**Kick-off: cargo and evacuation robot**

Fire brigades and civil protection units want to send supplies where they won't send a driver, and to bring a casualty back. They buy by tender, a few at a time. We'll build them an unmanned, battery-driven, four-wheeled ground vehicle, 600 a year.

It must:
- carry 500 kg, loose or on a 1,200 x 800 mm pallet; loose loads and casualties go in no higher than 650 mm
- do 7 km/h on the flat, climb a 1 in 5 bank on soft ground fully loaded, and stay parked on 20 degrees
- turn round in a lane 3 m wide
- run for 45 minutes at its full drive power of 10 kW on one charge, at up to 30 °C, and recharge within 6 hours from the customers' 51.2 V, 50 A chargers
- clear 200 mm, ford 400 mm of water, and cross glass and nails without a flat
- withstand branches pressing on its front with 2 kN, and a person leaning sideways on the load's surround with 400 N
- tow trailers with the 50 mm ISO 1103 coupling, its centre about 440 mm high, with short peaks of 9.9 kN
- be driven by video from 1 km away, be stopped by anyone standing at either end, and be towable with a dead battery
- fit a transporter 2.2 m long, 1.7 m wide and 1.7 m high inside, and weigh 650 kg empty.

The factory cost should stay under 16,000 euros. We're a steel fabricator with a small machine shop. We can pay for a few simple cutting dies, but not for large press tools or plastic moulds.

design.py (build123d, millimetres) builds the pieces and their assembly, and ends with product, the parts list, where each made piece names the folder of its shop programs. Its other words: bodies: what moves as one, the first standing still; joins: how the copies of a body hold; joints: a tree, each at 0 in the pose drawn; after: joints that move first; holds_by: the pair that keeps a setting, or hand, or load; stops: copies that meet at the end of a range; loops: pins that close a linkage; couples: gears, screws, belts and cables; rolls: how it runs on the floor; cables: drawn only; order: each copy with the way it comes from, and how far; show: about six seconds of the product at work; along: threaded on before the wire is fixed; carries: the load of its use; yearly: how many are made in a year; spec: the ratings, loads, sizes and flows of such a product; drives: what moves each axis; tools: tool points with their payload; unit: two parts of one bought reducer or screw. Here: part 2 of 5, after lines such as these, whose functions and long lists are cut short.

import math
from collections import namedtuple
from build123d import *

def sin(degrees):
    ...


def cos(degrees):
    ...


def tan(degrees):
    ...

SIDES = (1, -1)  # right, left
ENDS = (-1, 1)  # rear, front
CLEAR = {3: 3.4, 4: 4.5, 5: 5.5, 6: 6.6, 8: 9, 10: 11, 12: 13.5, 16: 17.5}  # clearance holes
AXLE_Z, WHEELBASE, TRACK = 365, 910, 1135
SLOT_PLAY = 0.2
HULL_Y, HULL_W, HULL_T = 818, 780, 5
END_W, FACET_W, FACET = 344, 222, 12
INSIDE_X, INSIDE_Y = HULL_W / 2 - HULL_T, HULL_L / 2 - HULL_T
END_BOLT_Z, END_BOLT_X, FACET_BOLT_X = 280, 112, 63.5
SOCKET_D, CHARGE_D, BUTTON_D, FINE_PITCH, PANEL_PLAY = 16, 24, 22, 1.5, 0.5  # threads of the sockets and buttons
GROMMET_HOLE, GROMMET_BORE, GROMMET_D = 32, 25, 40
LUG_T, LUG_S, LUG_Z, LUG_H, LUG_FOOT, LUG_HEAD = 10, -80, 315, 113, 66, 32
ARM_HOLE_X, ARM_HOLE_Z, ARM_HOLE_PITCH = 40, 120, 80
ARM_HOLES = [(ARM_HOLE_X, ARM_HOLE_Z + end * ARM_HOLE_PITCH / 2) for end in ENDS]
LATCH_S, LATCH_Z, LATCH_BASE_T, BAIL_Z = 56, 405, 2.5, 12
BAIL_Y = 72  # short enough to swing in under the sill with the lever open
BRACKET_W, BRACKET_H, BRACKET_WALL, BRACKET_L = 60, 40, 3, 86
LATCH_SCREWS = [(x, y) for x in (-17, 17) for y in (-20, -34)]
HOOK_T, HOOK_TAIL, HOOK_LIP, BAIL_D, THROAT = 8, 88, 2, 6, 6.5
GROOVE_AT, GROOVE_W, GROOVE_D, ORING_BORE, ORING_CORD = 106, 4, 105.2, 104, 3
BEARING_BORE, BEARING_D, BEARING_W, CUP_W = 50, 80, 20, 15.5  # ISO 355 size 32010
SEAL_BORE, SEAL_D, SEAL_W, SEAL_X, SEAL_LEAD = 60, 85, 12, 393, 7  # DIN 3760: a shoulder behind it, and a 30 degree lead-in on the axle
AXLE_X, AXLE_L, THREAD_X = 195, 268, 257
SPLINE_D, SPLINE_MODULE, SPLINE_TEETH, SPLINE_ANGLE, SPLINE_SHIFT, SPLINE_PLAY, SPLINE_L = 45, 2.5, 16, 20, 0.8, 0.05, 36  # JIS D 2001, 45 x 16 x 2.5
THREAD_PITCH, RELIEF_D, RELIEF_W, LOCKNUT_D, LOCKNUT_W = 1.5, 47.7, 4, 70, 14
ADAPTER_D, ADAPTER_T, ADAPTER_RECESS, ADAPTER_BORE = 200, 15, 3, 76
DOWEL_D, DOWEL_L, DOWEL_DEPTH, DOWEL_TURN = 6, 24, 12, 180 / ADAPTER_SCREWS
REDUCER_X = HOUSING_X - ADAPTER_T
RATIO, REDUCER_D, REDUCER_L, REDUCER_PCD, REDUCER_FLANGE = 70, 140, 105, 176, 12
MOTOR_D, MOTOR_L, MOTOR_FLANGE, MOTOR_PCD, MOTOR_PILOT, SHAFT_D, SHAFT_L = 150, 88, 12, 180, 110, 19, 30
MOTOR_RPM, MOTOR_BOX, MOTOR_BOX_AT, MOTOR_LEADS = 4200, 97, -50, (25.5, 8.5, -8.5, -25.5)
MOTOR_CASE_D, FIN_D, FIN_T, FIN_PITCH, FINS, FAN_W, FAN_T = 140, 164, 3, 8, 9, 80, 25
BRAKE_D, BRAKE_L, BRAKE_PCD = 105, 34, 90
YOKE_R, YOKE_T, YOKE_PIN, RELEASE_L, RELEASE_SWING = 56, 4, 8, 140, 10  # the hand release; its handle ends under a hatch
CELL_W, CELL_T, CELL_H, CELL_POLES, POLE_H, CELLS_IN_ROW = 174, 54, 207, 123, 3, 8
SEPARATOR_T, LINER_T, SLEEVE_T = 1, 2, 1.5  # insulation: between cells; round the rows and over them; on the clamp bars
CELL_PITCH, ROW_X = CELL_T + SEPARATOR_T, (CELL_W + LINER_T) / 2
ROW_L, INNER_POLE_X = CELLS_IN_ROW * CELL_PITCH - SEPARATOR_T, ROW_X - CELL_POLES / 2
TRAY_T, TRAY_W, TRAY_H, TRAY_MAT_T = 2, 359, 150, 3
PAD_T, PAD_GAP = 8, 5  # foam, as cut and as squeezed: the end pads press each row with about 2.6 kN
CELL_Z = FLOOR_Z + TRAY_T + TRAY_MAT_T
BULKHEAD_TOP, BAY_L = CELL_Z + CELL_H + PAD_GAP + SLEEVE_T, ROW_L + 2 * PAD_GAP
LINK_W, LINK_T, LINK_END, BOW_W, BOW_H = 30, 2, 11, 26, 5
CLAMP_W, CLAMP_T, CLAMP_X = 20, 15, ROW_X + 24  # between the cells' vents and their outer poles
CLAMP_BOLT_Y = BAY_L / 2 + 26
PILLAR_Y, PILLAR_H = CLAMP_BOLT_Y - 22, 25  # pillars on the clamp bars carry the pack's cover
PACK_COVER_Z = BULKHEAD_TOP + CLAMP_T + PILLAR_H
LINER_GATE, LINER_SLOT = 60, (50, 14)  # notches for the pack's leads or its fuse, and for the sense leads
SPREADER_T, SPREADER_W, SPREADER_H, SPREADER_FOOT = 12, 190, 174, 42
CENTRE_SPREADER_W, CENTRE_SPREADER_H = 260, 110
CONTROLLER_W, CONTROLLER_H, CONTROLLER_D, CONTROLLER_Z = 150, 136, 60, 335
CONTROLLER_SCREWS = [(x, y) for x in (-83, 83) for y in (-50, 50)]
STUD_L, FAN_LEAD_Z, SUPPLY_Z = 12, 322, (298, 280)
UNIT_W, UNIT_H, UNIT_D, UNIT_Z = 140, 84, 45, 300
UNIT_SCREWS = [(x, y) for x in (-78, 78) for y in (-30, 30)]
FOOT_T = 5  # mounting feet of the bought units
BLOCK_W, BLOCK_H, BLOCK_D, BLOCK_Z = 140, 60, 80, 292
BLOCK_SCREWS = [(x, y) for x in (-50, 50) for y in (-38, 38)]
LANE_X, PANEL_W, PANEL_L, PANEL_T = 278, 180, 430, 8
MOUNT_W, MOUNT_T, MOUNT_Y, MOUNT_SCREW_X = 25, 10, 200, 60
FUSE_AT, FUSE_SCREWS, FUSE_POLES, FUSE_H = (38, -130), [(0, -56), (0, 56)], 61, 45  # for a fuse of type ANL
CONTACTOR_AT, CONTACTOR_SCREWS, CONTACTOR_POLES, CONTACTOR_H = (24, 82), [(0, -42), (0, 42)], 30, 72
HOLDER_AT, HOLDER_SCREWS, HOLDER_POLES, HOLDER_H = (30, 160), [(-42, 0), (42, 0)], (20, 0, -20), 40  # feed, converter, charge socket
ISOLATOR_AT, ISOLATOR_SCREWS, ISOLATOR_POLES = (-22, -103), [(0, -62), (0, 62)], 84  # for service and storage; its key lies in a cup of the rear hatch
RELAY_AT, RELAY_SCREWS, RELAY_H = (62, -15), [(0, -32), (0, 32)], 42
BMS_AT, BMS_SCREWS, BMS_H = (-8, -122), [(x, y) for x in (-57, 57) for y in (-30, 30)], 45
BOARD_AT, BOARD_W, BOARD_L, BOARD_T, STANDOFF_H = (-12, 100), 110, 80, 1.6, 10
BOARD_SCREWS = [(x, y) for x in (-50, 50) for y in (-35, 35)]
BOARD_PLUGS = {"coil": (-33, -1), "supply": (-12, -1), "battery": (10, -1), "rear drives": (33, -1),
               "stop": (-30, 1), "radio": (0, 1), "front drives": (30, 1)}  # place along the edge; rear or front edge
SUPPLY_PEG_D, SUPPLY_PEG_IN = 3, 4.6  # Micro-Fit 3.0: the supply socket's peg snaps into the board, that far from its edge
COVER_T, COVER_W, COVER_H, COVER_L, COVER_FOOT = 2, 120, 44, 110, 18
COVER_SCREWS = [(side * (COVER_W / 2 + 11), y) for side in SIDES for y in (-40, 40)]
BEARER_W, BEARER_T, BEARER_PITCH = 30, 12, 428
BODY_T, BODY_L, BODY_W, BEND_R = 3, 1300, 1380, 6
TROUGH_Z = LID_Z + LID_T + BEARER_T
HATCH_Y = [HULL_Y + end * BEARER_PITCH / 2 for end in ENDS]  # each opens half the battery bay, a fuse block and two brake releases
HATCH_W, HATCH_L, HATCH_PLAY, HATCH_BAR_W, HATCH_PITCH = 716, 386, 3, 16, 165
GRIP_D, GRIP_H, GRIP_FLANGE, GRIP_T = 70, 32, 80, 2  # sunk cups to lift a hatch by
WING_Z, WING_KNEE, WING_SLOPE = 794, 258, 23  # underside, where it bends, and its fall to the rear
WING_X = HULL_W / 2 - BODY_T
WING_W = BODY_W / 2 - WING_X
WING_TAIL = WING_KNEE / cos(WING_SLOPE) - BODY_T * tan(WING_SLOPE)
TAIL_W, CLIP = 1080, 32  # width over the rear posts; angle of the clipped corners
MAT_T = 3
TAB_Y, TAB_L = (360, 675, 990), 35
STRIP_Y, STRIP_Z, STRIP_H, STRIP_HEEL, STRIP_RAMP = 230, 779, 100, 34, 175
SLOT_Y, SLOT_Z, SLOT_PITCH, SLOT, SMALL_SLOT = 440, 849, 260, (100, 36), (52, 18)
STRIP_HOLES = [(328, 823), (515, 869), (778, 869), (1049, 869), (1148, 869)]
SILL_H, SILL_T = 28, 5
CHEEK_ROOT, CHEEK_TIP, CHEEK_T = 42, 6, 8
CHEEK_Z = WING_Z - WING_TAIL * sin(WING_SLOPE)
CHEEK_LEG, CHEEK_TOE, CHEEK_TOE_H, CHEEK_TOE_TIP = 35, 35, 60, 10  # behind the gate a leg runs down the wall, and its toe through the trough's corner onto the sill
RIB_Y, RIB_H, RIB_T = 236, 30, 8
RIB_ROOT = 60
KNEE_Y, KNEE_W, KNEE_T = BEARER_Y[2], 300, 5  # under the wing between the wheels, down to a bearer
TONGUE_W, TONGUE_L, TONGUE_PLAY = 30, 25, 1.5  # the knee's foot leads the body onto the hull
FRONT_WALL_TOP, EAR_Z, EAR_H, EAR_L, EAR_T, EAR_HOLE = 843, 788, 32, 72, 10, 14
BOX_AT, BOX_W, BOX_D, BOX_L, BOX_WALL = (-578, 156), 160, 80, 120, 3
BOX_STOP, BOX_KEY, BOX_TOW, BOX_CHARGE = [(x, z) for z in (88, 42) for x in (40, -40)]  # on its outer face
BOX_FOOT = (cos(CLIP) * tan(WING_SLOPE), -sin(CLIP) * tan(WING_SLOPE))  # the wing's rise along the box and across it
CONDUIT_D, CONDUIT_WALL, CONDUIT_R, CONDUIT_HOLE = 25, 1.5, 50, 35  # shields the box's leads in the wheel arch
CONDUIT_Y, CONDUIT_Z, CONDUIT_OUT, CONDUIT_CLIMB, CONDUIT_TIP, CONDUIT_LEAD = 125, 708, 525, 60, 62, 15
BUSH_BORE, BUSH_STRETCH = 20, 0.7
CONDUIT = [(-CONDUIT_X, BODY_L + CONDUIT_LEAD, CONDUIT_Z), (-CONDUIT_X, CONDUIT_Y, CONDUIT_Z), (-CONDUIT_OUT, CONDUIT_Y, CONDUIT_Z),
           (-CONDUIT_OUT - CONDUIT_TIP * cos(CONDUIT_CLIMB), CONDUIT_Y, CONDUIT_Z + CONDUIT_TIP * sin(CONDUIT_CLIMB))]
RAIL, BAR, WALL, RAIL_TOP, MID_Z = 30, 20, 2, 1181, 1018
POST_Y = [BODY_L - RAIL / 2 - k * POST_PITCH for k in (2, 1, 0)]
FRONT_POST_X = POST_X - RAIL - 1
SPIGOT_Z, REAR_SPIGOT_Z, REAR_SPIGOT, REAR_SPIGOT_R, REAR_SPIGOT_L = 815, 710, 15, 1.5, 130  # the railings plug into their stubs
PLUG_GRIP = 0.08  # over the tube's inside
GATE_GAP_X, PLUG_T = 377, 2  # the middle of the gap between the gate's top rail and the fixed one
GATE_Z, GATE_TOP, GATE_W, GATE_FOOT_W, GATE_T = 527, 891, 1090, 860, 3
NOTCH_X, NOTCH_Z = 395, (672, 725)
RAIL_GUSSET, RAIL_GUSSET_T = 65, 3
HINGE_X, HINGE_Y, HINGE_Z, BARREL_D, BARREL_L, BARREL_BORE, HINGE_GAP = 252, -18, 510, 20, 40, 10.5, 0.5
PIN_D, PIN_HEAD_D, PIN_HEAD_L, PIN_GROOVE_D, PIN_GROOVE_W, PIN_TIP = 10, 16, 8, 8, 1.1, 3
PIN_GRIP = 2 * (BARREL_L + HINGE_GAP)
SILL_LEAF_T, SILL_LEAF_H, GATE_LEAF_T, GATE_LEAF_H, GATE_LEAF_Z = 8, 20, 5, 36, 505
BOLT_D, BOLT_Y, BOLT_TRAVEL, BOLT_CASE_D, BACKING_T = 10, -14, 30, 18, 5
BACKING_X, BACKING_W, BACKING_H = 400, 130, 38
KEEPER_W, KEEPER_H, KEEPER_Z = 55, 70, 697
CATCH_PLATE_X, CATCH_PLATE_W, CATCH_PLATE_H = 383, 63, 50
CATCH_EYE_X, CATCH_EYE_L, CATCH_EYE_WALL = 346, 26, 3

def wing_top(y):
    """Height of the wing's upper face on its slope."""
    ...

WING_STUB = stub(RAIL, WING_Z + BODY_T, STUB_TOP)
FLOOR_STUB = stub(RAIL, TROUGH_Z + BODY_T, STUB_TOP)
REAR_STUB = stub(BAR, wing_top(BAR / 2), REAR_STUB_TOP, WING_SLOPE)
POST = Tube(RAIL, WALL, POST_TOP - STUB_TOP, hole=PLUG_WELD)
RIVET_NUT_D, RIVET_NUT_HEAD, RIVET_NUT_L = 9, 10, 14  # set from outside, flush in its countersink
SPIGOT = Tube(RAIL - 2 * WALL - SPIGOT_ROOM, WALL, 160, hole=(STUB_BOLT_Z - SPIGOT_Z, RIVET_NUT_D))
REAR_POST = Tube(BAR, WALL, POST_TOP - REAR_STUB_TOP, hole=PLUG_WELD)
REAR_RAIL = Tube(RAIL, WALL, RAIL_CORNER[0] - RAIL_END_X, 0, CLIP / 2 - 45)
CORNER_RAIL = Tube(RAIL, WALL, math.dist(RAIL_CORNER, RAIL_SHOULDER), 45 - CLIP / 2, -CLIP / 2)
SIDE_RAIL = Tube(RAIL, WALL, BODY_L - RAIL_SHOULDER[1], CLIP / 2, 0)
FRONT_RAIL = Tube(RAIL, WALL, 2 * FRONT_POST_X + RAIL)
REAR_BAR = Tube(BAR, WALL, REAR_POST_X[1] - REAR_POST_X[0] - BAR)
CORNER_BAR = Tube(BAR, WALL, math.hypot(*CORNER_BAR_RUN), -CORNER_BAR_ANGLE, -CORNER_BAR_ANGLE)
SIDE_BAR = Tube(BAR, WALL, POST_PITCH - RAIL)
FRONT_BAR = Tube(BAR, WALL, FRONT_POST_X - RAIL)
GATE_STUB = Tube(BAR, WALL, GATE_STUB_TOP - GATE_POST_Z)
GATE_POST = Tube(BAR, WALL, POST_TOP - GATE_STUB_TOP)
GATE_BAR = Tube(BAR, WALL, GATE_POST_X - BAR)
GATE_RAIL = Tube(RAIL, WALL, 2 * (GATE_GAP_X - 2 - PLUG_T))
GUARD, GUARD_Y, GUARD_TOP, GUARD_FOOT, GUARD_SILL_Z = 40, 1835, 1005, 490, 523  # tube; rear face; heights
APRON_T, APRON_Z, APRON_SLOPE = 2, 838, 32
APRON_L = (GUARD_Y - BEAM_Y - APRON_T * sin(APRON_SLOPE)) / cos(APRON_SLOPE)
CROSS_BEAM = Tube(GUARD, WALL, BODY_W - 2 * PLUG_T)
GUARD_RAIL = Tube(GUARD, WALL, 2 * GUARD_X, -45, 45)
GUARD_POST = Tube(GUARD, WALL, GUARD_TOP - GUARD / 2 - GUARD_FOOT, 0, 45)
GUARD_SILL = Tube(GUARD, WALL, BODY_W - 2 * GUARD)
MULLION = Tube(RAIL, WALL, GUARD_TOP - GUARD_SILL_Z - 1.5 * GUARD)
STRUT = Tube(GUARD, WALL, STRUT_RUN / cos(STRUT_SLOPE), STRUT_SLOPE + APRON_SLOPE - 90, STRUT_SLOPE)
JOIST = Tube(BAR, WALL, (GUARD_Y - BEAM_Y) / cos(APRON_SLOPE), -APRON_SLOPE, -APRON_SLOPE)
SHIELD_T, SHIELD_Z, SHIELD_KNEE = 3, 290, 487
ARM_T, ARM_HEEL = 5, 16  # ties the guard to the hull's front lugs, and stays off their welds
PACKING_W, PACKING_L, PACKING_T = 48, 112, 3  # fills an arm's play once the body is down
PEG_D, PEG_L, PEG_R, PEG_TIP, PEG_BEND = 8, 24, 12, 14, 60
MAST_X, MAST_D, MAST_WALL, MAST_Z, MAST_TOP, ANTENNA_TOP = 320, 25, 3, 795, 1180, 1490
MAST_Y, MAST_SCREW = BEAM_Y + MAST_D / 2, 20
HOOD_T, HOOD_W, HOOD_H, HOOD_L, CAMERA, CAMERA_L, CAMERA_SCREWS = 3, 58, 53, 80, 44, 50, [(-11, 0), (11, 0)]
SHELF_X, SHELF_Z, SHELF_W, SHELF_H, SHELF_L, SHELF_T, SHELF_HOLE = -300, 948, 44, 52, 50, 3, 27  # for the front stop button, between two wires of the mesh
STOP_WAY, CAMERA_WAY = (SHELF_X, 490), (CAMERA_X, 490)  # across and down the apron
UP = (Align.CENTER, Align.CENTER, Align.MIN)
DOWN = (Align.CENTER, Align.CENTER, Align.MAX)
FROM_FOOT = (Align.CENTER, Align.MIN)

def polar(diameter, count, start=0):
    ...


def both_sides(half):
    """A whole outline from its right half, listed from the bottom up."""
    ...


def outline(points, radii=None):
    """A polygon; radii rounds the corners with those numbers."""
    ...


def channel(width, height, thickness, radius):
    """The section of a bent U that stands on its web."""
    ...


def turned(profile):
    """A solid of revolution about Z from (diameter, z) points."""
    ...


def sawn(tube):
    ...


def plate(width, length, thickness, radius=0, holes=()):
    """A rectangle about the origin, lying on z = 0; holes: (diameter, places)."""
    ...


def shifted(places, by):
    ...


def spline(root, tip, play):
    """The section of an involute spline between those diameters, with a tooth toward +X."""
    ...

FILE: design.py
def make_latch_bracket():
    """Rectangular tube along Y; the latch sits on its face z = BRACKET_H / 2, and its nuts go in at the open foot."""
    with BuildPart() as part:
        with BuildSketch(Plane.XZ):
            RectangleRounded(BRACKET_W, BRACKET_H, 1.5 * BRACKET_WALL)
            RectangleRounded(BRACKET_W - 2 * BRACKET_WALL, BRACKET_H - 2 * BRACKET_WALL, 0.5 * BRACKET_WALL, mode=Mode.SUBTRACT)
        extrude(amount=BRACKET_L / 2, both=True)
        with Locations(*LATCH_SCREWS):
            Cylinder(CLEAR[5] / 2, BRACKET_H, align=UP, mode=Mode.SUBTRACT)
    return part.part


def make_latch_hook():
    """The latch's bail lies in its throat, at the origin"""
    top, flank, seat = TROUGH_Z - LATCH_Z - BAIL_Y, THROAT / 2, -BAIL_D / 2
    with BuildPart() as part:
        with BuildSketch():
            add(outline([(-HOOK_TAIL, top), (-HOOK_TAIL, top - 6), (-46, top - 10), (-24, -14), (13, -14), (13, HOOK_LIP), (flank, HOOK_LIP), (flank, seat),
                         (-flank, seat), (-flank, top)], {2: 8, 3: 8, 4: 6}))
        extrude(amount=HOOK_T)
    return part.part


# ================================================================ battery bay and equipment plates
def make_battery_tray():
    with BuildPart() as part:
        with BuildSketch(Plane.XZ):
            add(channel(TRAY_W, TRAY_H, TRAY_T, TRAY_T))
        extrude(amount=BAY_L / 2 - 0.5, both=True)
    return part.part


PAD_W = TRAY_W - 5 * TRAY_T


def make_tray_mat():
    return plate(PAD_W, ROW_L, TRAY_MAT_T, 3)


def make_end_pad():
    return plate(PAD_W, CELL_H - 20, PAD_T, 3)


def make_clamp_pad():
    return plate(CLAMP_W, ROW_L, PAD_T, 3)


def make_cell_separator():
    return plate(CELL_W, CELL_H, SEPARATOR_T, 3)


def make_pack_liner():
    """Stands beside or between the rows, up to the cover; Y is up from the cells' feet, and the gate is at +X."""
    half, top, (slot_w, slot_h) = (ROW_L - 1) / 2, PACK_COVER_Z - CELL_Z, LINER_SLOT
    points = [(-half, 0), (half, 0), (half, CELL_H), (half - LINER_GATE, CELL_H), (half - LINER_GATE, top),
              (slot_w / 2, top), (slot_w / 2, top - slot_h), (-slot_w / 2, top - slot_h), (-slot_w / 2, top), (-half, top)]
    with BuildPart() as part:
        with BuildSketch():
            add(outline(points, {k: 4 for k in range(len(points))}))
        extrude(amount=LINER_T)
    return part.part


PILLAR_TAPS = [(0, end * PILLAR_Y) for end in ENDS]
PILLARS = [(side * CLAMP_X, y) for side in SIDES for _, y in PILLAR_TAPS]


def make_pack_cover():
    return plate(TRAY_W + 4, 2 * PILLAR_Y + 24, LINER_T, 8, [(CLEAR[5], PILLARS)])


CLAMP_L = 2 * CLAMP_BOLT_Y + 28


def make_clamp_bar():
    return plate(CLAMP_W, CLAMP_L, CLAMP_T, holes=[(CLEAR[8], [(0, end * CLAMP_BOLT_Y) for end in ENDS]), (5, PILLAR_TAPS)])


LINK_HOLES = [(end * CELL_PITCH / 2, 0) for end in ENDS]


def make_cell_link():
    """Its bow gives as the cells swell and shift."""
    t, tip, foot, lap = LINK_T, CELL_PITCH / 2 + LINK_END, BOW_W / 2, LINK_T * tan(45 / 2)
    half = [(foot - BOW_H, BOW_H), (foot, 0), (tip, 0), (tip, t), (foot + lap, t), (foot - BOW_H + lap, BOW_H + t)]
    with BuildPart() as part:
        with BuildSketch(Plane.XZ):
            add(outline(both_sides(half), {0: t, 11: t, 1: 2 * t, 10: 2 * t, 4: t, 7: t, 5: 2 * t, 6: 2 * t}))
        extrude(amount=LINK_W / 2, both=True)
        fillet(part.edges().filter_by(Axis.Z), 4)
        with Locations(*LINK_HOLES):
            Hole(CLEAR[6] / 2)
    return part.part


def spreader_holes(height, bolt_x, unit_z, screws):
    """Tapped holes about the plate's middle: M8 for the hull's bolts, M5 for the unit."""
    middle = END_BOLT_Z - SPREADER_FOOT + height / 2
    return [(8, [(side * bolt_x, END_BOLT_Z - middle) for side in SIDES]), (5, shifted(screws, (0, unit_z - middle)))]


FACET_SPREADER_HOLES = spreader_holes(SPREADER_H, FACET_BOLT_X, CONTROLLER_Z, CONTROLLER_SCREWS)
CENTRE_SPREADER_HOLES = spreader_holes(CENTRE_SPREADER_H, END_BOLT_X, UNIT_Z, UNIT_SCREWS)


def make_facet_spreader():
    return plate(SPREADER_W, SPREADER_H, SPREADER_T, 6, FACET_SPREADER_HOLES)


def make_centre_spreader():
    return plate(CENTRE_SPREADER_W, CENTRE_SPREADER_H, SPREADER_T, 6, CENTRE_SPREADER_HOLES)


MOUNT_TAPS = [(side * MOUNT_SCREW_X, 0) for side in SIDES]
PANEL_SCREWS = [(x, end * MOUNT_Y) for end in ENDS for x, _ in MOUNT_TAPS]
POWER_TAPS = [(5, shifted(FUSE_SCREWS, FUSE_AT) + shifted(CONTACTOR_SCREWS, CONTACTOR_AT) + shifted(HOLDER_SCREWS, HOLDER_AT)
               + shifted(ISOLATOR_SCREWS, ISOLATOR_AT))]
CONTROL_TAPS = [(5, shifted(BMS_SCREWS, BMS_AT) + shifted(RELAY_SCREWS, RELAY_AT)), (4, shifted(COVER_SCREWS, BOARD_AT)), (3, shifted(BOARD_SCREWS, BOARD_AT))]


def make_panel_mount():
    return plate(PANEL_W, MOUNT_W, MOUNT_T, holes=[(6, MOUNT_TAPS)])


def make_power_panel():
    return plate(PANEL_W, PANEL_L, PANEL_T, 6, [(CLEAR[6], PANEL_SCREWS), *POWER_TAPS])


def make_control_panel():
    return plate(PANEL_W, PANEL_L, PANEL_T, 6, [(CLEAR[6], PANEL_SCREWS), *CONTROL_TAPS])


def make_vehicle_board():
    x, end = BOARD_PLUGS["supply"]
    return plate(BOARD_W, BOARD_L, BOARD_T, holes=[(3.2, BOARD_SCREWS), (SUPPLY_PEG_D, [(x, end * (BOARD_L / 2 - SUPPLY_PEG_IN))])])


def make_board_cover():
    """A hat section, drawn lying on its crown."""
    t, x, h = COVER_T, COVER_W / 2, COVER_H
    half = [(x, 0), (x, h - t), (x + COVER_FOOT, h - t), (x + COVER_FOOT, h), (x - t, h), (x - t, t)]
    with BuildPart() as part:
        with BuildSketch(Plane.XZ):
            add(outline(both_sides(half), {0: 2 * t, 11: 2 * t, 1: t, 10: t, 4: 2 * t, 7: 2 * t, 5: t, 6: t}))
        extrude(amount=COVER_L / 2, both=True)
        with Locations(*COVER_SCREWS):
            Hole(CLEAR[4] / 2)
    return part.part


# ================================================================ load body
def hatch_openings(middle=0):
    with BuildSketch(mode=Mode.PRIVATE) as sketch:
        with Locations(*[(0, y - middle) for y in HATCH_Y]):
            RectangleRounded(HATCH_W + 2 * HATCH_PLAY, HATCH_L + 2 * HATCH_PLAY, 5 + HATCH_PLAY)
    return sketch.sketch


def make_trough():
    """Y runs forward from the tailgate; the walls' tops follow the wings, and the rear corners are notched for the cheeks' toes."""
    top = WING_Z - TROUGH_Z
    with BuildPart() as part:
        with BuildSketch(Plane.XZ):
            add(channel(HULL_W, top, BODY_T, BEND_R))
        extrude(amount=-BODY_L)
        with BuildSketch(Plane.YZ):
            add(outline([(0, top - WING_KNEE * tan(WING_SLOPE)), (WING_KNEE, top), (BODY_L, top), (BODY_L, top + 10), (0, top + 10)], {1: BEND_R}))
        extrude(amount=HULL_W, both=True, mode=Mode.SUBTRACT)
        extrude(hatch_openings(), amount=BODY_T, mode=Mode.SUBTRACT)
        with BuildSketch():
            with Locations(*[(side * HULL_W / 2, 0) for side in SIDES]):
                Rectangle(2 * (CHEEK_TOE + SLOT_PLAY), CHEEK_T, align=FROM_FOOT)
        extrude(amount=CHEEK_TOE_H + SLOT_PLAY, mode=Mode.SUBTRACT)
    return part.part


SLOPE_PLANE = Plane((0, 0, 0), x_dir=(1, 0, 0), z_dir=(0, -sin(WING_SLOPE), cos(WING_SLOPE)))
WING_HEEL = TAIL_W / 2 + 5 - WING_X  # the wing's width at its rear edge
WING_SHOULDER = (STRIP_Y - WING_KNEE) / cos(WING_SLOPE)


def make_right_wing():
    """The origin is the knee, on the underside at the inner edge."""
    t, tail = BODY_T, (-WING_TAIL * cos(WING_SLOPE), -WING_TAIL * sin(WING_SLOPE))
    side = [(BODY_L - WING_KNEE, 0), (BODY_L - WING_KNEE, t), (-t * tan(WING_SLOPE / 2), t),
            (tail[0] - t * sin(WING_SLOPE), tail[1] + t * cos(WING_SLOPE)), tail, (0, 0)]
    with BuildPart() as part:
        with BuildSketch(Plane.YZ):
            add(outline(side, {2: BEND_R + t, 5: BEND_R}))
        extrude(amount=WING_W)
        with BuildSketch(SLOPE_PLANE):
            add(outline([(WING_HEEL, -WING_TAIL), (WING_W, -WING_TAIL), (WING_W, WING_SHOULDER)]))
        extrude(amount=2 * t, both=True, mode=Mode.SUBTRACT)
        with BuildSketch():
            with Locations(*[(WING_W, y - WING_KNEE) for y in TAB_Y]):
                Rectangle(2 * t, TAB_L)
        extrude(amount=t)
    return part.part


def on_slope(x, y, above):
    """A place in the vehicle's plan, from the wing's knee in a plane that far above the slope's underside."""
    return abs(x) - WING_X, (y - WING_KNEE + above * sin(WING_SLOPE)) / cos(WING_SLOPE)


def make_left_wing():
    """The conduit climbs through the hole, which also drains the switch box."""
    climb = wing_top(CONDUIT_Y) - BODY_T / 2 / cos(WING_SLOPE) - CONDUIT_Z
    with BuildPart() as part:
        add(make_right_wing())
        with Locations(SLOPE_PLANE):
            with Locations(on_slope(CONDUIT_OUT + climb / tan(CONDUIT_CLIMB), CONDUIT_Y, BODY_T / 2)):
                Hole(CONDUIT_HOLE / 2, 2 * BODY_T)
        mirror(about=Plane.YZ, mode=Mode.REPLACE)
    return part.part


BOX_FACE = Plane((0, BOX_D / 2, 0), x_dir=(-1, 0, 0), z_dir=(0, 1, 0))
BOX_HOLES = [(d + PANEL_PLAY, at) for d, at in ((BUTTON_D, BOX_STOP), (BUTTON_D, BOX_KEY), (SOCKET_D, BOX_TOW), (CHARGE_D, BOX_CHARGE))]


def make_switch_box():
    """Rectangular tube, upright on the wing's slope; X runs forward along the clipped corner, Y outward."""
    with BuildPart() as part:
        with BuildSketch(Plane.XY.offset(BOX_L)):
            RectangleRounded(BOX_W, BOX_D, 1.5 * BOX_WALL)
            RectangleRounded(BOX_W - 2 * BOX_WALL, BOX_D - 2 * BOX_WALL, 0.5 * BOX_WALL, mode=Mode.SUBTRACT)
        extrude(amount=-2 * BOX_L)
        split(bisect_by=Plane((0, 0, 0), z_dir=(-BOX_FOOT[0], -BOX_FOOT[1], 1)), keep=Keep.TOP)
        with BuildSketch(BOX_FACE):
            for diameter, at in BOX_HOLES:
                with Locations(at):
                    Circle(diameter / 2)
        extrude(amount=-BOX_WALL, mode=Mode.SUBTRACT)
    return part.part


def make_conduit():
    """The origin is its front mouth."""
    with BuildPart() as part:
        with BuildLine() as path:
            FilletPolyline(*[Vector(point) - CONDUIT[0] for point in CONDUIT], radius=CONDUIT_R)
        with BuildSketch(Plane.XZ):
            Circle(CONDUIT_D / 2)
            Circle(CONDUIT_D / 2 - CONDUIT_WALL, mode=Mode.SUBTRACT)
        sweep(path=path.line)
    return part.part


def make_wing_mat():
    """Notched round the stubs."""
    length, edge = BODY_L - WING_KNEE - 1, WING_W - 1
    first, middle = POST_Y[0] - WING_KNEE, POST_Y[1] - WING_KNEE
    notch, corner, room = WING_W - RAIL - 4, FRONT_POST_X - RAIL / 2 - WING_X - 4, RAIL / 2 + 4
    with BuildPart() as part:
        with BuildSketch():
            add(outline([(0, 1), (notch, 1), (notch, first + room), (edge, first + room),
                         (edge, middle - room), (notch, middle - room), (notch, middle + room), (edge, middle + room),
                         (edge, length - RAIL - 3), (corner, length - RAIL - 3), (corner, length), (0, length)]))
        extrude(amount=MAT_T)
    return part.part


def make_slope_mat():
    heel = BAR / cos(WING_SLOPE) + 5 - WING_TAIL
    heel_x = WING_HEEL + (heel + WING_TAIL) * (WING_W - WING_HEEL) / (WING_TAIL + WING_SHOULDER)
    with BuildPart() as part:
        with BuildSketch():
            add(outline([(0, heel), (heel_x, heel), (WING_W - 1, WING_SHOULDER), (WING_W - 1, -1), (0, -1)]))
        extrude(amount=MAT_T)
    return part.part


def make_left_slope_mat():
    """Cut back round the switch box."""
    rear, inner = -BOX_W / 2 - 5, -BOX_D / 2 - 5
    corners = [(BOX_AT[0] - u * sin(CLIP) - n * cos(CLIP), BOX_AT[1] + u * cos(CLIP) - n * sin(CLIP))
               for u, n in ((rear, inner), (BOX_W, inner), (BOX_W, BOX_W), (rear, BOX_W))]
    with BuildPart() as part:
        add(make_slope_mat())
        with BuildSketch():
            add(outline([on_slope(x, y, BODY_T) for x, y in corners], {0: 6}))
        extrude(amount=MAT_T, both=True, mode=Mode.SUBTRACT)
    return part.part


FLOOR_MAT_L = BODY_L - RAIL - BAR - 10
FLOOR_MAT_Y = BAR + 5 + FLOOR_MAT_L / 2


def make_floor_mat():
    with BuildPart() as part:
        with BuildSketch():
            RectangleRounded(HULL_W - 2 * (BODY_T + BEND_R + 1), FLOOR_MAT_L, 5)
            add(hatch_openings(FLOOR_MAT_Y), mode=Mode.SUBTRACT)
        extrude(amount=MAT_T)
    return part.part


def make_side_strip():
    """X runs forward from its rear end; the slots take lashing straps."""
    length, at = BODY_L - STRIP_Y, lambda y, z: (y - STRIP_Y, z - STRIP_Z)
    with BuildPart() as part:
        with BuildSketch():
            add(outline([(0, 0), (length, 0), (length, STRIP_H), (STRIP_RAMP, STRIP_H), (0, STRIP_HEEL)], {2: 5, 3: 10}))
            with Locations(*[at(SLOT_Y + k * SLOT_PITCH, SLOT_Z) for k in range(4)]):
                RectangleRounded(*SLOT, 15, mode=Mode.SUBTRACT)
            with Locations(*[at(SLOT_Y + (k + 0.5) * SLOT_PITCH, SLOT_Z) for k in range(3)]):
                RectangleRounded(*SMALL_SLOT, 6, mode=Mode.SUBTRACT)
            with Locations(*[at(y, z) for y, z in STRIP_HOLES]):
                Circle(4, mode=Mode.SUBTRACT)
            with Locations(*[at(y, WING_Z + BODY_T / 2) for y in TAB_Y]):
                Rectangle(TAB_L + 2 * SLOT_PLAY, BODY_T + 2 * SLOT_PLAY, mode=Mode.SUBTRACT)
        extrude(amount=BODY_T)
    return part.part


def make_front_wall():
    """Y is up from the trough's underside."""
    half = [(HULL_W / 2, TROUGH_Z), (HULL_W / 2, STRIP_Z), (BODY_W / 2, STRIP_Z), (BODY_W / 2, FRONT_WALL_TOP)]
    with BuildPart() as part:
        with BuildSketch():
            add(outline(both_sides([(x, z - TROUGH_Z) for x, z in half])))
        extrude(amount=BODY_T)
    return part.part


def make_lashing_ear():
    with BuildPart() as part:
        with BuildSketch():
            add(outline([(0, 0), (EAR_L, 0), (EAR_L, EAR_H), (0, EAR_H)], {1: 8, 2: 8}))
            with Locations((EAR_L - EAR_H / 2, EAR_H / 2)):
                Circle(EAR_HOLE / 2, mode=Mode.SUBTRACT)
        extrude(amount=EAR_T)
    return part.part


RIB_L = (BODY_W - HULL_W) / 2 - 1


def make_bearer():
    return plate(HULL_W, BEARER_W, BEARER_T)


def make_sill():
    return plate(HULL_W, SILL_H, SILL_T)


def make_wing_rib():
    with BuildPart() as part:
        with BuildSketch():
            add(outline([(0, 0), (0, -RIB_ROOT), (RIB_L / 2, -RIB_H), (RIB_L, -RIB_H), (RIB_L, 0)]))
        extrude(amount=RIB_T)
    return part.part


def make_wing_knee():
    """The notch straddles the conduit."""
    foot = TROUGH_Z - BEARER_T - WING_Z
    with BuildPart() as part:
        with BuildSketch():
            add(outline([(0, 0), (0, foot), (TONGUE_PLAY, foot), (TONGUE_PLAY, foot - TONGUE_L / 2), (TONGUE_PLAY + 6, foot - TONGUE_L),
                         (TONGUE_W, foot - TONGUE_L), (KNEE_W, -15), (KNEE_W, 0)]))
            with Locations((0, CONDUIT_Z - WING_Z)):
                SlotCenterToCenter(CONDUIT_D, CONDUIT_D + 2, mode=Mode.SUBTRACT)
        extrude(amount=KNEE_T)
    return part.part


def make_cheek():
    """With the sill, the two cheeks make a frame that keeps the trough's open end from spreading."""
    width, foot = (GATE_W - HULL_W) / 2, TROUGH_Z - CHEEK_Z
    with BuildPart() as part:
        with BuildSketch():
            add(outline([(0, 0), (0, -CHEEK_ROOT), (width, -CHEEK_TIP), (width, 0)]))
            add(outline([(0, 0), (0, foot + CHEEK_TOE_H), (-BODY_T, foot + CHEEK_TOE_H), (-CHEEK_TOE, foot + CHEEK_TOE_TIP), (-CHEEK_TOE, foot),
                         (0, foot), (CHEEK_LEG, foot + CHEEK_LEG), (CHEEK_LEG, 0)]))
        extrude(amount=CHEEK_T)
    return part.part


# ================================================================ railings
def make_wing_stub():
    return sawn(WING_STUB)


def make_floor_stub():
    return sawn(FLOOR_STUB)


def make_rear_stub():
    return sawn(REAR_STUB)


def make_post():
    return sawn(POST)


def make_spigot():
    sink = (RIVET_NUT_HEAD - RIVET_NUT_D) / 2
    with BuildPart() as part:
        add(sawn(SPIGOT))
        with Locations(Plane((SPIGOT.hole[0], SPIGOT.size / 2, 0), z_dir=(0, 1, 0))):
            Cone(RIVET_NUT_D / 2, RIVET_NUT_HEAD / 2, sink, align=DOWN, mode=Mode.SUBTRACT)
    return part.part


def make_rear_post():
    return sawn(REAR_POST)


def make_rear_rail():
    return sawn(REAR_RAIL)


def make_corner_rail():
    return sawn(CORNER_RAIL)


def make_side_rail():
    return sawn(SIDE_RAIL)


def make_front_rail():
    return sawn(FRONT_RAIL)


def make_rear_bar():
    return sawn(REAR_BAR)


def make_corner_bar():
    return sawn(CORNER_BAR)


def make_side_bar():
    return sawn(SIDE_BAR)


def make_front_bar():
    return sawn(FRONT_BAR)


def make_rail_gusset():
    with BuildPart() as part:
        with BuildSketch():
            add(outline([(0, 0), (-RAIL_GUSSET, 0), (-RAIL_GUSSET, -RAIL_GUSSET_T), (-RAIL_GUSSET_T, -RAIL_GUSSET), (0, -RAIL_GUSSET)]))
        extrude(amount=RAIL_GUSSET_T)
    return part.part


def make_rear_spigot():
    return plate(REAR_SPIGOT, REAR_SPIGOT, REAR_SPIGOT_L, REAR_SPIGOT_R)


def make_bolt_backing():
    return plate(BACKING_W, BACKING_H, BACKING_T, 2)


def make_catch_plate():
    """The hole takes a padlock."""
    return plate(CATCH_PLATE_W, CATCH_PLATE_H, BACKING_T, 2, [(8, [(10 - CATCH_PLATE_W / 2, 10 - CATCH_PLATE_H / 2)])])


# ================================================================ tailgate
def make_gate_plate():
    half = [(GATE_FOOT_W / 2, GATE_Z), (GATE_FOOT_W / 2, NOTCH_Z[0]), (NOTCH_X, NOTCH_Z[0]), (NOTCH_X, NOTCH_Z[1]), (GATE_W / 2, NOTCH_Z[1]), (GATE_W / 2, GATE_TOP)]
    with BuildPart() as part:
        with BuildSketch():
            add(outline(both_sides([(x, z - GATE_Z) for x, z in half]), {k: 4 for k in range(12)}))
        extrude(amount=GATE_T)
    return part.part


def make_gate_stub():
    return sawn(GATE_STUB)


def make_gate_post():
    return sawn(GATE_POST)


def make_gate_bar():
    return sawn(GATE_BAR)


def make_gate_rail():
    return sawn(GATE_RAIL)


def make_keeper():
    """The side bolt shoots across it."""
    return plate(KEEPER_W, KEEPER_H, BACKING_T, 9)


def make_catch_pad():
    return plate(CATCH_EYE_L, 20, BACKING_T)


def make_catch_eye():
    with BuildPart() as part:
        Cylinder(BOLT_CASE_D / 2, CATCH_EYE_L, align=UP)
        Hole(BOLT_CASE_D / 2 - CATCH_EYE_WALL)
    return part.part


def make_sill_leaf():
    return plate(BARREL_L, SILL_LEAF_H, SILL_LEAF_T)


def make_gate_leaf():
    return plate(BARREL_L, GATE_LEAF_H, GATE_LEAF_T, 3)


def make_hinge_barrel():
    with BuildPart() as part:
        Cylinder(BARREL_D / 2, BARREL_L, align=UP)
        chamfer(part.edges().filter_by(GeomType.CIRCLE).sort_by(Axis.Z)[-1], 1)
        Hole(BARREL_BORE / 2)
    return part.part


PIN_L = PIN_GRIP + PIN_GROOVE_W + PIN_TIP


def make_hinge_pin():
    """The head bears at z = 0; the groove takes a DIN 6799 clip."""
    with BuildPart() as part:
        add(turned([(0, -PIN_HEAD_L), (PIN_HEAD_D, -PIN_HEAD_L), (PIN_HEAD_D, 0), (PIN_D, 0), (PIN_D, PIN_L - 1), (PIN_D - 2, PIN_L), (0, PIN_L)]))
        with BuildSketch(Plane.XY.offset(PIN_GRIP)):
            Circle(PIN_D)
            Circle(PIN_GROOVE_D / 2, mode=Mode.SUBTRACT)
        extrude(amount=PIN_GROOVE_W, mode=Mode.SUBTRACT)
    return part.part

# ================================================================ front guard
def make_cross_beam():
    return sawn(CROSS_BEAM)


def make_guard_rail():
    return sawn(GUARD_RAIL)


def make_guard_post():
    return sawn(GUARD_POST)


def make_guard_sill():
    return sawn(GUARD_SILL)


def make_mullion():
    return sawn(MULLION)


def make_strut():
    return sawn(STRUT)


def make_joist():
    return sawn(JOIST)


APRON_WAY_D = GROMMET_HOLE / 2


def make_apron():
    """Y runs down the slope from the cross beam."""
    with BuildPart() as part:
        with BuildSketch():
            Rectangle(BODY_W, APRON_L, align=FROM_FOOT)
            with Locations((MAST_X, 0)):
                Rectangle(MAST_D + 2, 2 * MAST_D / cos(APRON_SLOPE) + 2, mode=Mode.SUBTRACT)
            with Locations(STOP_WAY, CAMERA_WAY):
                Circle(APRON_WAY_D / 2, mode=Mode.SUBTRACT)
        extrude(amount=APRON_T)
    return part.part


def make_shield():
    top = GUARD_SILL_Z + GUARD / 2 - 6
    with BuildPart() as part:
        with BuildSketch():
            add(outline(both_sides([(HULL_W / 2, 0), (BODY_W / 2, SHIELD_KNEE - SHIELD_Z), (BODY_W / 2, top - SHIELD_Z)]), {k: 5 for k in range(6)}))
        extrude(amount=SHIELD_T)
    return part.part


LUG_ROOT_Y = HULL_Y + INSIDE_Y - (FACET_W / 2 + LUG_S) * sin(FACET) + HULL_T * cos(FACET)
ARM_L = (GUARD_Y + GUARD - LUG_ROOT_Y + (LUG_T / 2 + PACKING_T) * sin(FACET)) / cos(FACET)


def make_guard_arm():
    """In the front lug's plane, from the lug's own origin."""
    top, foot = GUARD_SILL_Z - GUARD / 2 - LUG_Z, ARM_HOLES[0][1] - (ARM_HOLE_X - ARM_HEEL)
    with BuildPart() as part:
        with BuildSketch():
            add(outline([(ARM_HEEL, foot), (LUG_FOOT, foot), (ARM_L, 0), (ARM_L, top), (ARM_HEEL, top)], {0: 8, 4: 8}))
            with Locations(*ARM_HOLES):
                Circle(CLEAR[12] / 2, mode=Mode.SUBTRACT)
        extrude(amount=ARM_T)
    return part.part


def make_arm_packing():
    return plate(PACKING_W, PACKING_L, PACKING_T, 6, [(CLEAR[12], shifted(ARM_HOLES, (-ARM_HOLE_X, -ARM_HOLE_Z)))])


def make_chain_peg():
    with BuildPart() as part:
        with BuildLine() as path:
            shank = Line((0, 0), (PEG_L, 0))
            knee = JernArc(shank @ 1, shank % 1, PEG_R, PEG_BEND)
            PolarLine(knee @ 1, PEG_TIP, PEG_BEND)
        with BuildSketch(Plane.YZ):
            Circle(PEG_D / 2)
        sweep(path=path.line)
    return part.part


def make_mast():
    with BuildPart() as part:
        Cylinder(MAST_D / 2, MAST_TOP - MAST_Z, align=UP)
        Hole(MAST_D / 2 - MAST_WALL)
        with BuildSketch(Plane.XZ):
            with Locations((0, MAST_TOP - MAST_Z - MAST_SCREW)):
                Circle(CLEAR[4] / 2)
        extrude(amount=-MAST_D, mode=Mode.SUBTRACT)
    return part.part


def make_stop_shelf():
    """Hangs on the rear face of the guard's top rail, at y = 0; the stop button stands on its foot, at z = 0."""
    t = SHELF_T
    with BuildPart() as part:
        with BuildSketch(Plane.YZ):
            add(outline([(0, -t), (0, SHELF_H), (-t, SHELF_H), (-t, 0), (-SHELF_L, 0), (-SHELF_L, -t)], {0: 2 * t, 3: t}))
        extrude(amount=SHELF_W / 2, both=True)
        with Locations((0, -SHELF_HOLE, 0)):
            Hole((BUTTON_D + PANEL_PLAY) / 2)
    return part.part


def make_camera_hood():
    with BuildPart() as part:
        with BuildSketch(Plane.XZ):
            add(channel(HOOD_W, HOOD_H, HOOD_T, HOOD_T))
        extrude(amount=HOOD_L / 2, both=True)
        with Locations(*CAMERA_SCREWS):
            Hole(CLEAR[4] / 2)
    return part.part


# ================================================================ standard parts
HEX = {3: 5.5, 4: 7, 5: 8, 6: 10, 8: 13, 10: 16, 12: 18, 16: 24}  # across flats


def make_cap_screw(d, length):
    head = {3: 5.5, 4: 7, 5: 8.5, 6: 10, 8: 13, 10: 16}[d]
    with BuildPart() as part:
        Cylinder(head / 2, d, align=UP)
        Cylinder(d / 2, length, align=DOWN)
        with BuildSketch(Plane.XY.offset(d)):
            RegularPolygon(0.4 * d, 6, major_radius=False)
        extrude(amount=-0.55 * d, mode=Mode.SUBTRACT)
    return part.part


def make_button_screw(d, length):
    head, height = {4: 7.6, 5: 9.5, 6: 10.5, 8: 14}[d], 0.55 * d
    with BuildPart() as part:
        add(turned([(0, -length), (d, -length), (d, 0), (head, 0), (head, 0.15 * height), (0.9 * head, 0.4 * height), (0.75 * d, height), (0, height)]))
        with BuildSketch(Plane.XY.offset(height)):
            RegularPolygon(0.3 * d, 6, major_radius=False)
        extrude(amount=-0.6 * height, mode=Mode.SUBTRACT)
    return part.part


def make_hex_bolt(d, length):
    with BuildPart() as part:
        with BuildSketch():
            RegularPolygon(HEX[d] / 2, 6, major_radius=False)
        extrude(amount={6: 4, 8: 5.3, 12: 7.5, 16: 10}[d])
        Cylinder(d / 2, length, align=DOWN)
    return part.part


def make_nut(d, height, collar=0, flats=0):
    with BuildPart() as part:
        with BuildSketch():
            RegularPolygon((flats or HEX[d]) / 2, 6, major_radius=False)
        extrude(amount=height)
        if collar:
            Cylinder(0.47 * HEX[d], height + collar, align=UP)
        Hole(d / 2)
    return part.part


def make_washer(bore, outside, thickness):
    return turned([(bore, 0), (outside, 0), (outside, thickness), (bore, thickness)])


def make_dowel():
    return turned([(0, 0), (DOWEL_D - 1.2, 0), (DOWEL_D, 0.6), (DOWEL_D, DOWEL_L - 0.6), (DOWEL_D - 1.2, DOWEL_L), (0, DOWEL_L)])


def make_key(key):
    with BuildPart() as part:
        with BuildSketch():
            SlotOverall(key.length, key.width)
        extrude(amount=key.height)
    return part.part


def make_pin_clip():
    with BuildPart() as part:
        with BuildSketch():
            Circle(8)
            Circle(PIN_GROOVE_D / 2, mode=Mode.SUBTRACT)
            Rectangle(8, 6.8, align=(Align.MIN, Align.CENTER), mode=Mode.SUBTRACT)
        extrude(amount=1)
    return part.part


def make_o_ring():
    with BuildPart() as part:
        Torus((ORING_BORE + ORING_CORD) / 2, ORING_CORD / 2)
    return part.part


def make_grommet(hole, bore, outside, wall):
    return turned([(bore, -3), (hole, -3), (hole + 2.4, -1), (hole + 2.4, 0), (hole, 0), (hole, wall), (outside, wall), (outside, wall + 2), (bore, wall + 2)])


def make_tube_plug(width, height, wall=WALL):
    """Its head lies behind x = 0, in line with the tube; its ribs are drawn as one tight shank"""
    with BuildPart() as part:
        with BuildSketch(Plane.YZ):
            RectangleRounded(width, height, 1.5 * wall)
        extrude(amount=-PLUG_T)
        with BuildSketch(Plane.YZ):
            RectangleRounded(width - 2 * wall + PLUG_GRIP, height - 2 * wall + PLUG_GRIP, 0.5 * wall + 0.2)
            Rectangle(width - 4 * wall, height - 4 * wall, mode=Mode.SUBTRACT)
        extrude(amount=12)
    return part.part


def make_rivet_nut():
    """Its head is flush at z = 0; the bulge that setting raises behind the wall isn't drawn"""
    sink = (RIVET_NUT_HEAD - RIVET_NUT_D) / 2
    return turned([(7, 0), (RIVET_NUT_HEAD, 0), (RIVET_NUT_D, sink), (RIVET_NUT_D, RIVET_NUT_L), (6, RIVET_NUT_L), (6, 5), (7, 5)])


def sunk_cup(hole=0):
    """Its flange lies on z = 0."""
    floor, bore = GRIP_T - GRIP_H, GRIP_D - 2 * GRIP_T
    return turned([(hole, floor), (GRIP_D - 8, floor), (GRIP_D, floor + 4), (GRIP_D, 0), (GRIP_FLANGE, 0), (GRIP_FLANGE, GRIP_T),
                   (bore, GRIP_T), (bore, floor + 5), (bore - 6, floor + GRIP_T), (hole, floor + GRIP_T)])


def make_hatch_grip():
    with BuildPart() as part:
        add(sunk_cup())
        with Locations((0, 0, GRIP_T - 4)):
            Cylinder(3, GRIP_D - GRIP_T, rotation=(90, 0, 0))
    return part.part


def make_switch_cup():
    return sunk_cup(APRON_WAY_D)


def make_conduit_bush():
    """It is stretched over the tube's end at z = 0 and lines its edge."""
    bore, grip = CONDUIT_D - 2 * CONDUIT_WALL, CONDUIT_D - BUSH_STRETCH
    return turned([(grip, -8), (CONDUIT_D + 3, -8), (CONDUIT_D + 3, 3), (BUSH_BORE + 2, 3), (BUSH_BORE, 1.5), (BUSH_BORE, -5), (bore, -5), (bore, 0), (grip, 0)])


# ================================================================ bought drive parts
def make_bearing_cup():
    """Its back face is z = 0."""
    return turned([(69, 0), (BEARING_D - 2, 0), (BEARING_D, 1), (BEARING_D, CUP_W), (77, CUP_W)])


def make_bearing_cone():
    """With its rollers and cage as one envelope; its back face is z = BEARING_W."""
    return turned([(BEARING_BORE, 0), (58, 0), (58, 1), (69.4, 1), (76.9, CUP_W), (74, CUP_W + 2), (63, CUP_W + 2), (63, BEARING_W),
                   (BEARING_BORE + 2, BEARING_W), (BEARING_BORE, BEARING_W - 1)])


def make_shaft_seal():
    return turned([(SEAL_BORE, 3), (SEAL_BORE, 9), (66, SEAL_W), (SEAL_D, SEAL_W), (SEAL_D, 0), (78, 0), (78, 8), (68, 8), (64, 3)])


def make_locknut():
    """Its bearing face is z = 0."""
    with BuildPart() as part:
        add(turned([(BEARING_BORE, 0), (61, 0), (LOCKNUT_D, 2.5), (LOCKNUT_D, LOCKNUT_W - 3), (62, LOCKNUT_W), (BEARING_BORE, LOCKNUT_W)]))
        with PolarLocations(LOCKNUT_D / 2, 4):
            Box(5, 6, LOCKNUT_W, align=UP, mode=Mode.SUBTRACT)
    return part.part


def motor_flange():
    with BuildSketch(mode=Mode.PRIVATE) as sketch:
        Rectangle(MOTOR_D, MOTOR_D)
        Circle(MOTOR_PCD / 2 + 11, mode=Mode.INTERSECT)
    return sketch.sketch


def make_reducer_case():
    """Its output face is z = 0 and its motor face z = -REDUCER_L."""
    back = -REDUCER_L
    with BuildPart() as part:
        with BuildSketch(Plane.XY.offset(back)):
            add(motor_flange())
            Circle(MOTOR_PILOT / 2 + 0.03, mode=Mode.SUBTRACT)
            with Locations(*polar(MOTOR_PCD, 4, 45)):
                Circle(8 / 2, mode=Mode.SUBTRACT)
        extrude(amount=14)
        add(turned([(56.1, 2.5), (ADAPTER_BORE - 1, 2.5), (ADAPTER_BORE - 0.05, 2), (ADAPTER_BORE - 0.05, 0), (ADAPTER_D, 0), (ADAPTER_D, -REDUCER_FLANGE),
                    (REDUCER_D, -REDUCER_FLANGE), (REDUCER_D, back + 4), (32.1, back + 4), (32.1, back + 16), (118, back + 16), (118, -24), (56.1, -24)]))
        with Locations(*[(x, y, 0) for x, y in polar(REDUCER_PCD, 4)]):
            Cylinder(CLEAR[10] / 2, REDUCER_FLANGE, align=DOWN, mode=Mode.SUBTRACT)
    return part.part


def make_reducer_carrier():
    """The splined hollow output with its planets; it runs between thrust faces in the case."""
    depth, minor, mouth = AXLE_X - REDUCER_X - 2, SPLINE_D - 2 * SPLINE_MODULE, SPLINE_D + 1
    teeth_end = depth + 2 + SPLINE_L
    with BuildPart() as part:
        add(turned([(mouth + 2, 1.5), (56, 1.5), (56, -24.1), (112, -24.1), (112, depth - 4), (0, depth - 4), (0, depth), (minor - 1, depth),
                    (minor - 1, teeth_end), (mouth, teeth_end + 3), (mouth, 0.5)]))
        with BuildSketch(Plane.XY.offset(depth)):
            add(spline(minor, SPLINE_D, 0))
        extrude(amount=-depth, mode=Mode.SUBTRACT)
        with BuildSketch(Plane.XY.offset(depth - 4)):
            with PolarLocations(37.5, 3):
                Circle(21)
        extrude(amount=-22.9)
    return part.part


def keyed_shaft(play=0):
    with BuildSketch(mode=Mode.PRIVATE) as sketch:
        Circle(SHAFT_D / 2 + play)
        Rectangle(SHAFT_D / 2 + 2.5 + 10 * play, 6 + 2 * play, align=(Align.MIN, Align.CENTER))
    return sketch.sketch


def make_reducer_sun():
    with BuildPart() as part:
        with BuildSketch(Plane.XY.offset(5 - REDUCER_L)):
            Circle(16)
        extrude(amount=33)
        with BuildSketch(Plane.XY.offset(5 - REDUCER_L)):
            add(keyed_shaft())
        extrude(amount=SHAFT_L - 4, mode=Mode.SUBTRACT)
    return part.part


def make_motor_stator():
    """Finned case, end shields and wound stack; its mounting face is z = 0, its terminal box lies toward +X."""
    with BuildPart() as part:
        with BuildSketch():
            add(motor_flange())
            with Locations(*polar(MOTOR_PCD, 4, 45)):
                Circle(CLEAR[8] / 2, mode=Mode.SUBTRACT)
        extrude(amount=-MOTOR_FLANGE)
        Cylinder(MOTOR_CASE_D / 2, MOTOR_L, align=DOWN)
        with Locations(*[(0, 0, MOTOR_BOX_AT + (k - (FINS - 1) / 2) * FIN_PITCH) for k in range(FINS)]):
            Cylinder(FIN_D / 2, FIN_T)
        with Locations(*[(-FIN_D / 2, side * (FAN_W / 2 - 2), MOTOR_BOX_AT) for side in SIDES]):
            Box(14, 4, FINS * FIN_PITCH, align=(Align.MIN, Align.CENTER, Align.CENTER))
        Cylinder(MOTOR_PILOT / 2, 3.5, align=UP)
        with Locations((0, 0, MOTOR_BOX_AT)):
            Box(MOTOR_BOX, 74, 44, align=(Align.MIN, Align.CENTER, Align.CENTER))
        add(turned([(0, 4), (20.1, 4), (20.1, -12), (134, -12), (134, -22), (82, -22), (82, -64), (134, -64), (134, -74), (20.1, -74), (20.1, -MOTOR_L), (0, -MOTOR_L)]),
            mode=Mode.SUBTRACT)
        with Locations(*[(x, y, -MOTOR_L) for x, y in polar(BRAKE_PCD, 3, 60)]):
            Cylinder(5 / 2, 13, align=UP, mode=Mode.SUBTRACT)
    return part.part


def make_motor_fan():
    """In the motor's frame; it blows the hull's air through the fins."""
    with BuildPart() as part:
        with BuildSketch(Plane((-FIN_D / 2, 0, MOTOR_BOX_AT), x_dir=(0, 1, 0), z_dir=(-1, 0, 0))):
            RectangleRounded(FAN_W, FAN_W, 4)
            Circle(FAN_W / 2 - 3, mode=Mode.SUBTRACT)
            Circle(16)
            with PolarLocations(FAN_W / 4, 7):
                Rectangle(FAN_W / 2 - 3, 2)
        extrude(amount=FAN_T)
    return part.part


def make_motor_rotor():
    with BuildPart() as part:
        add(turned([(0, 4), (20, 4), (20, -23), (80, -23), (80, -63), (20, -63), (20, -MOTOR_L), (0, -MOTOR_L)]))
        with BuildSketch(Plane.XY.offset(4)):
            add(keyed_shaft())
        extrude(amount=SHAFT_L - 4)
        with BuildSketch(Plane.XY.offset(-MOTOR_L - 0.5)):
            add(keyed_shaft())
        extrude(amount=-18)
        with Locations((0, 0, -MOTOR_L)):
            Cylinder(SHAFT_D / 2, 1, align=DOWN)
    return part.part


def make_hall_board():
    with BuildPart() as part:
        with BuildSketch(Plane.XY.offset(-74)):
            Circle(42)
            Circle(26, mode=Mode.SUBTRACT)
        extrude(amount=1.6)
        with Locations(*[(x, y, -74) for x, y in polar(72, 3)]):
            Box(4, 4, 9, align=UP)
    return part.part


def make_brake_body():
    """Magnet, springs and armature plate; it sits on the motor's tail at z = 0."""
    with BuildPart() as part:
        Cylinder(BRAKE_D / 2, BRAKE_L, align=DOWN)
        with Locations((0, 0, -BRAKE_L / 2)):
            Cylinder(YOKE_PIN / 2, 2 * (YOKE_R + YOKE_T), rotation=(90, 0, 0))
            Cylinder(6, 2 * YOKE_R - 1, rotation=(90, 0, 0))
        add(turned([(0, 0), (76, 0), (76, -7.3), (36, -7.3), (36, -BRAKE_L), (0, -BRAKE_L)]), mode=Mode.SUBTRACT)
        with Locations((BRAKE_D / 2 - 2, 0, -BRAKE_L / 2)):
            Box(20, 16, 16)
        with Locations(*polar(BRAKE_PCD, 3, 60)):
            Hole(CLEAR[5] / 2)
    return part.part


def make_brake_lever():
    """The hand release, a yoke on the brake's two pins; it lifts the armature plate, and latches there."""
    with BuildPart() as part:
        with BuildSketch(Plane.XY.offset(-BRAKE_L / 2)):
            Circle(YOKE_R + YOKE_T)
            Circle(YOKE_R, mode=Mode.SUBTRACT)
            with Locations((YOKE_PIN, 0)):
                Rectangle(BRAKE_D, 2 * BRAKE_D, align=(Align.MIN, Align.CENTER), mode=Mode.SUBTRACT)
        extrude(amount=7, both=True)
        with BuildSketch(Plane((-YOKE_R - 1, 0, -BRAKE_L / 2), z_dir=(-1, 0, 0))):
            Circle(4)
        extrude(amount=RELEASE_L - YOKE_R - 10)
        with Locations((-RELEASE_L, 0, -BRAKE_L / 2)):
            Cylinder(9, 30, rotation=(0, 90, 0), align=UP)
        with Locations((0, 0, -BRAKE_L / 2)):
            Cylinder(YOKE_PIN / 2 + 0.05, 2 * BRAKE_D, rotation=(90, 0, 0), mode=Mode.SUBTRACT)
    return part.part


def make_brake_disc():
    with BuildPart() as part:
        add(turned([(0, -0.6), (72, -0.6), (72, -7), (34, -7), (34, -18), (0, -18)]))
        with BuildSketch():
            add(keyed_shaft(0.01))
        extrude(amount=-BRAKE_L, mode=Mode.SUBTRACT)
    return part.part


# ================================================================ bought electrics
def cased(width, length, height, screws, studs=(), foot=FOOT_T, screw=5):
    """A unit in a case with mounting feet, standing on z = 0; studs: (x, y, diameter) of its terminals."""
    with BuildPart(mode=Mode.PRIVATE) as part:
        with BuildSketch():
            RectangleRounded(max(width, 2 * max(x for x, _ in screws) + 14), max(length, 2 * max(y for _, y in screws) + 14), 5)
            with Locations(*screws):
                Circle(CLEAR[screw] / 2, mode=Mode.SUBTRACT)
        extrude(amount=foot)
        with BuildSketch():
            RectangleRounded(width, length, 5)
        extrude(amount=height)
        for x, y, diameter in studs:
            with Locations((x, y, height)):
                Cylinder(diameter / 2, STUD_L, align=UP)
    return part.part


CONTROLLER_LEADS = [AXLE_Z + z for z in MOTOR_LEADS]
BUS_SOCKET_X = 30


def make_motor_controller():
    """Terminals from the top down: U, V, W, Hall plug, fan plug, plus, minus; two CAN sockets on top."""
    with BuildPart() as part:
        add(cased(CONTROLLER_W, CONTROLLER_H, CONTROLLER_D, CONTROLLER_SCREWS, [(0, z - CONTROLLER_Z, 13) for z in (*CONTROLLER_LEADS, FAN_LEAD_Z, *SUPPLY_Z)]))
        with Locations(*[(side * BUS_SOCKET_X, CONTROLLER_H / 2, CONTROLLER_D / 2) for side in SIDES]):
            Cylinder(7, 2 * STUD_L, rotation=(90, 0, 0))
        with Locations(*[(side * x, 0, CONTROLLER_D) for side in SIDES for x in (24, 36, 48, 60)]):
            Box(4, CONTROLLER_H - 16, 8, align=UP)
    return part.part


def make_end_unit(sockets):
    """The converter or the radio: a case with that many sockets along its top."""
    with BuildPart() as part:
        add(cased(UNIT_W, UNIT_H, UNIT_D, UNIT_SCREWS))
        with Locations(*[(x, UNIT_H / 2, UNIT_D / 2) for x in unit_sockets(sockets)]):
            Cylinder(7, 2 * STUD_L, rotation=(90, 0, 0))
    return part.part


def unit_sockets(count):
    return [30 * (k - (count - 1) / 2) for k in range(count)]


BLOCK_FEED_X, BLOCK_STUD = 30, 62


def make_fuse_block():
    """Plus and minus busbars with a fuse for each of two controllers; feeds on top, branches at the ends."""
    with BuildPart() as part:
        add(cased(BLOCK_W, BLOCK_H, BLOCK_D, BLOCK_SCREWS, foot=4, screw=4))
        with Locations(*[(0, z - BLOCK_Z, BLOCK_STUD) for z in SUPPLY_Z]):
            Cylinder(6.5, BLOCK_W + 2 * STUD_L, rotation=(0, 90, 0))
        with Locations(*[(side * BLOCK_FEED_X, BLOCK_H / 2, BLOCK_STUD) for side in SIDES]):
            Cylinder(9, 2 * STUD_L, rotation=(90, 0, 0))
    return part.part


def make_main_fuse():
    return cased(44, 96, FUSE_H - STUD_L, FUSE_SCREWS, [(0, end * FUSE_POLES / 2, 22) for end in ENDS])


def make_fuse_holder():
    return cased(68, 40, HOLDER_H - STUD_L, HOLDER_SCREWS, [(x, 0, 13) for x in HOLDER_POLES])


def make_contactor():
    with BuildPart() as part:
        add(cased(30, 30, 10, CONTACTOR_SCREWS))
        Cylinder(33, CONTACTOR_H - STUD_L, align=UP)
        with Locations(*[(0, end * CONTACTOR_POLES / 2) for end in ENDS]):
            Cylinder(11, CONTACTOR_H, align=UP)
    return part.part


BMS_POLES, BMS_SENSE_AT, BMS_BUS_AT = [(-30, -26), (30, 30)], (-30, 25), (0, 48)  # poles: from the pack, to the loads


def make_battery_manager():
    with BuildPart() as part:
        add(cased(100, 130, BMS_H - STUD_L, BMS_SCREWS, [*((x, y, 22) for x, y in BMS_POLES), (*BMS_BUS_AT, 12)]))
        with Locations(BMS_SENSE_AT):
            Box(8, LINER_SLOT[0], BMS_H, align=UP)
    return part.part
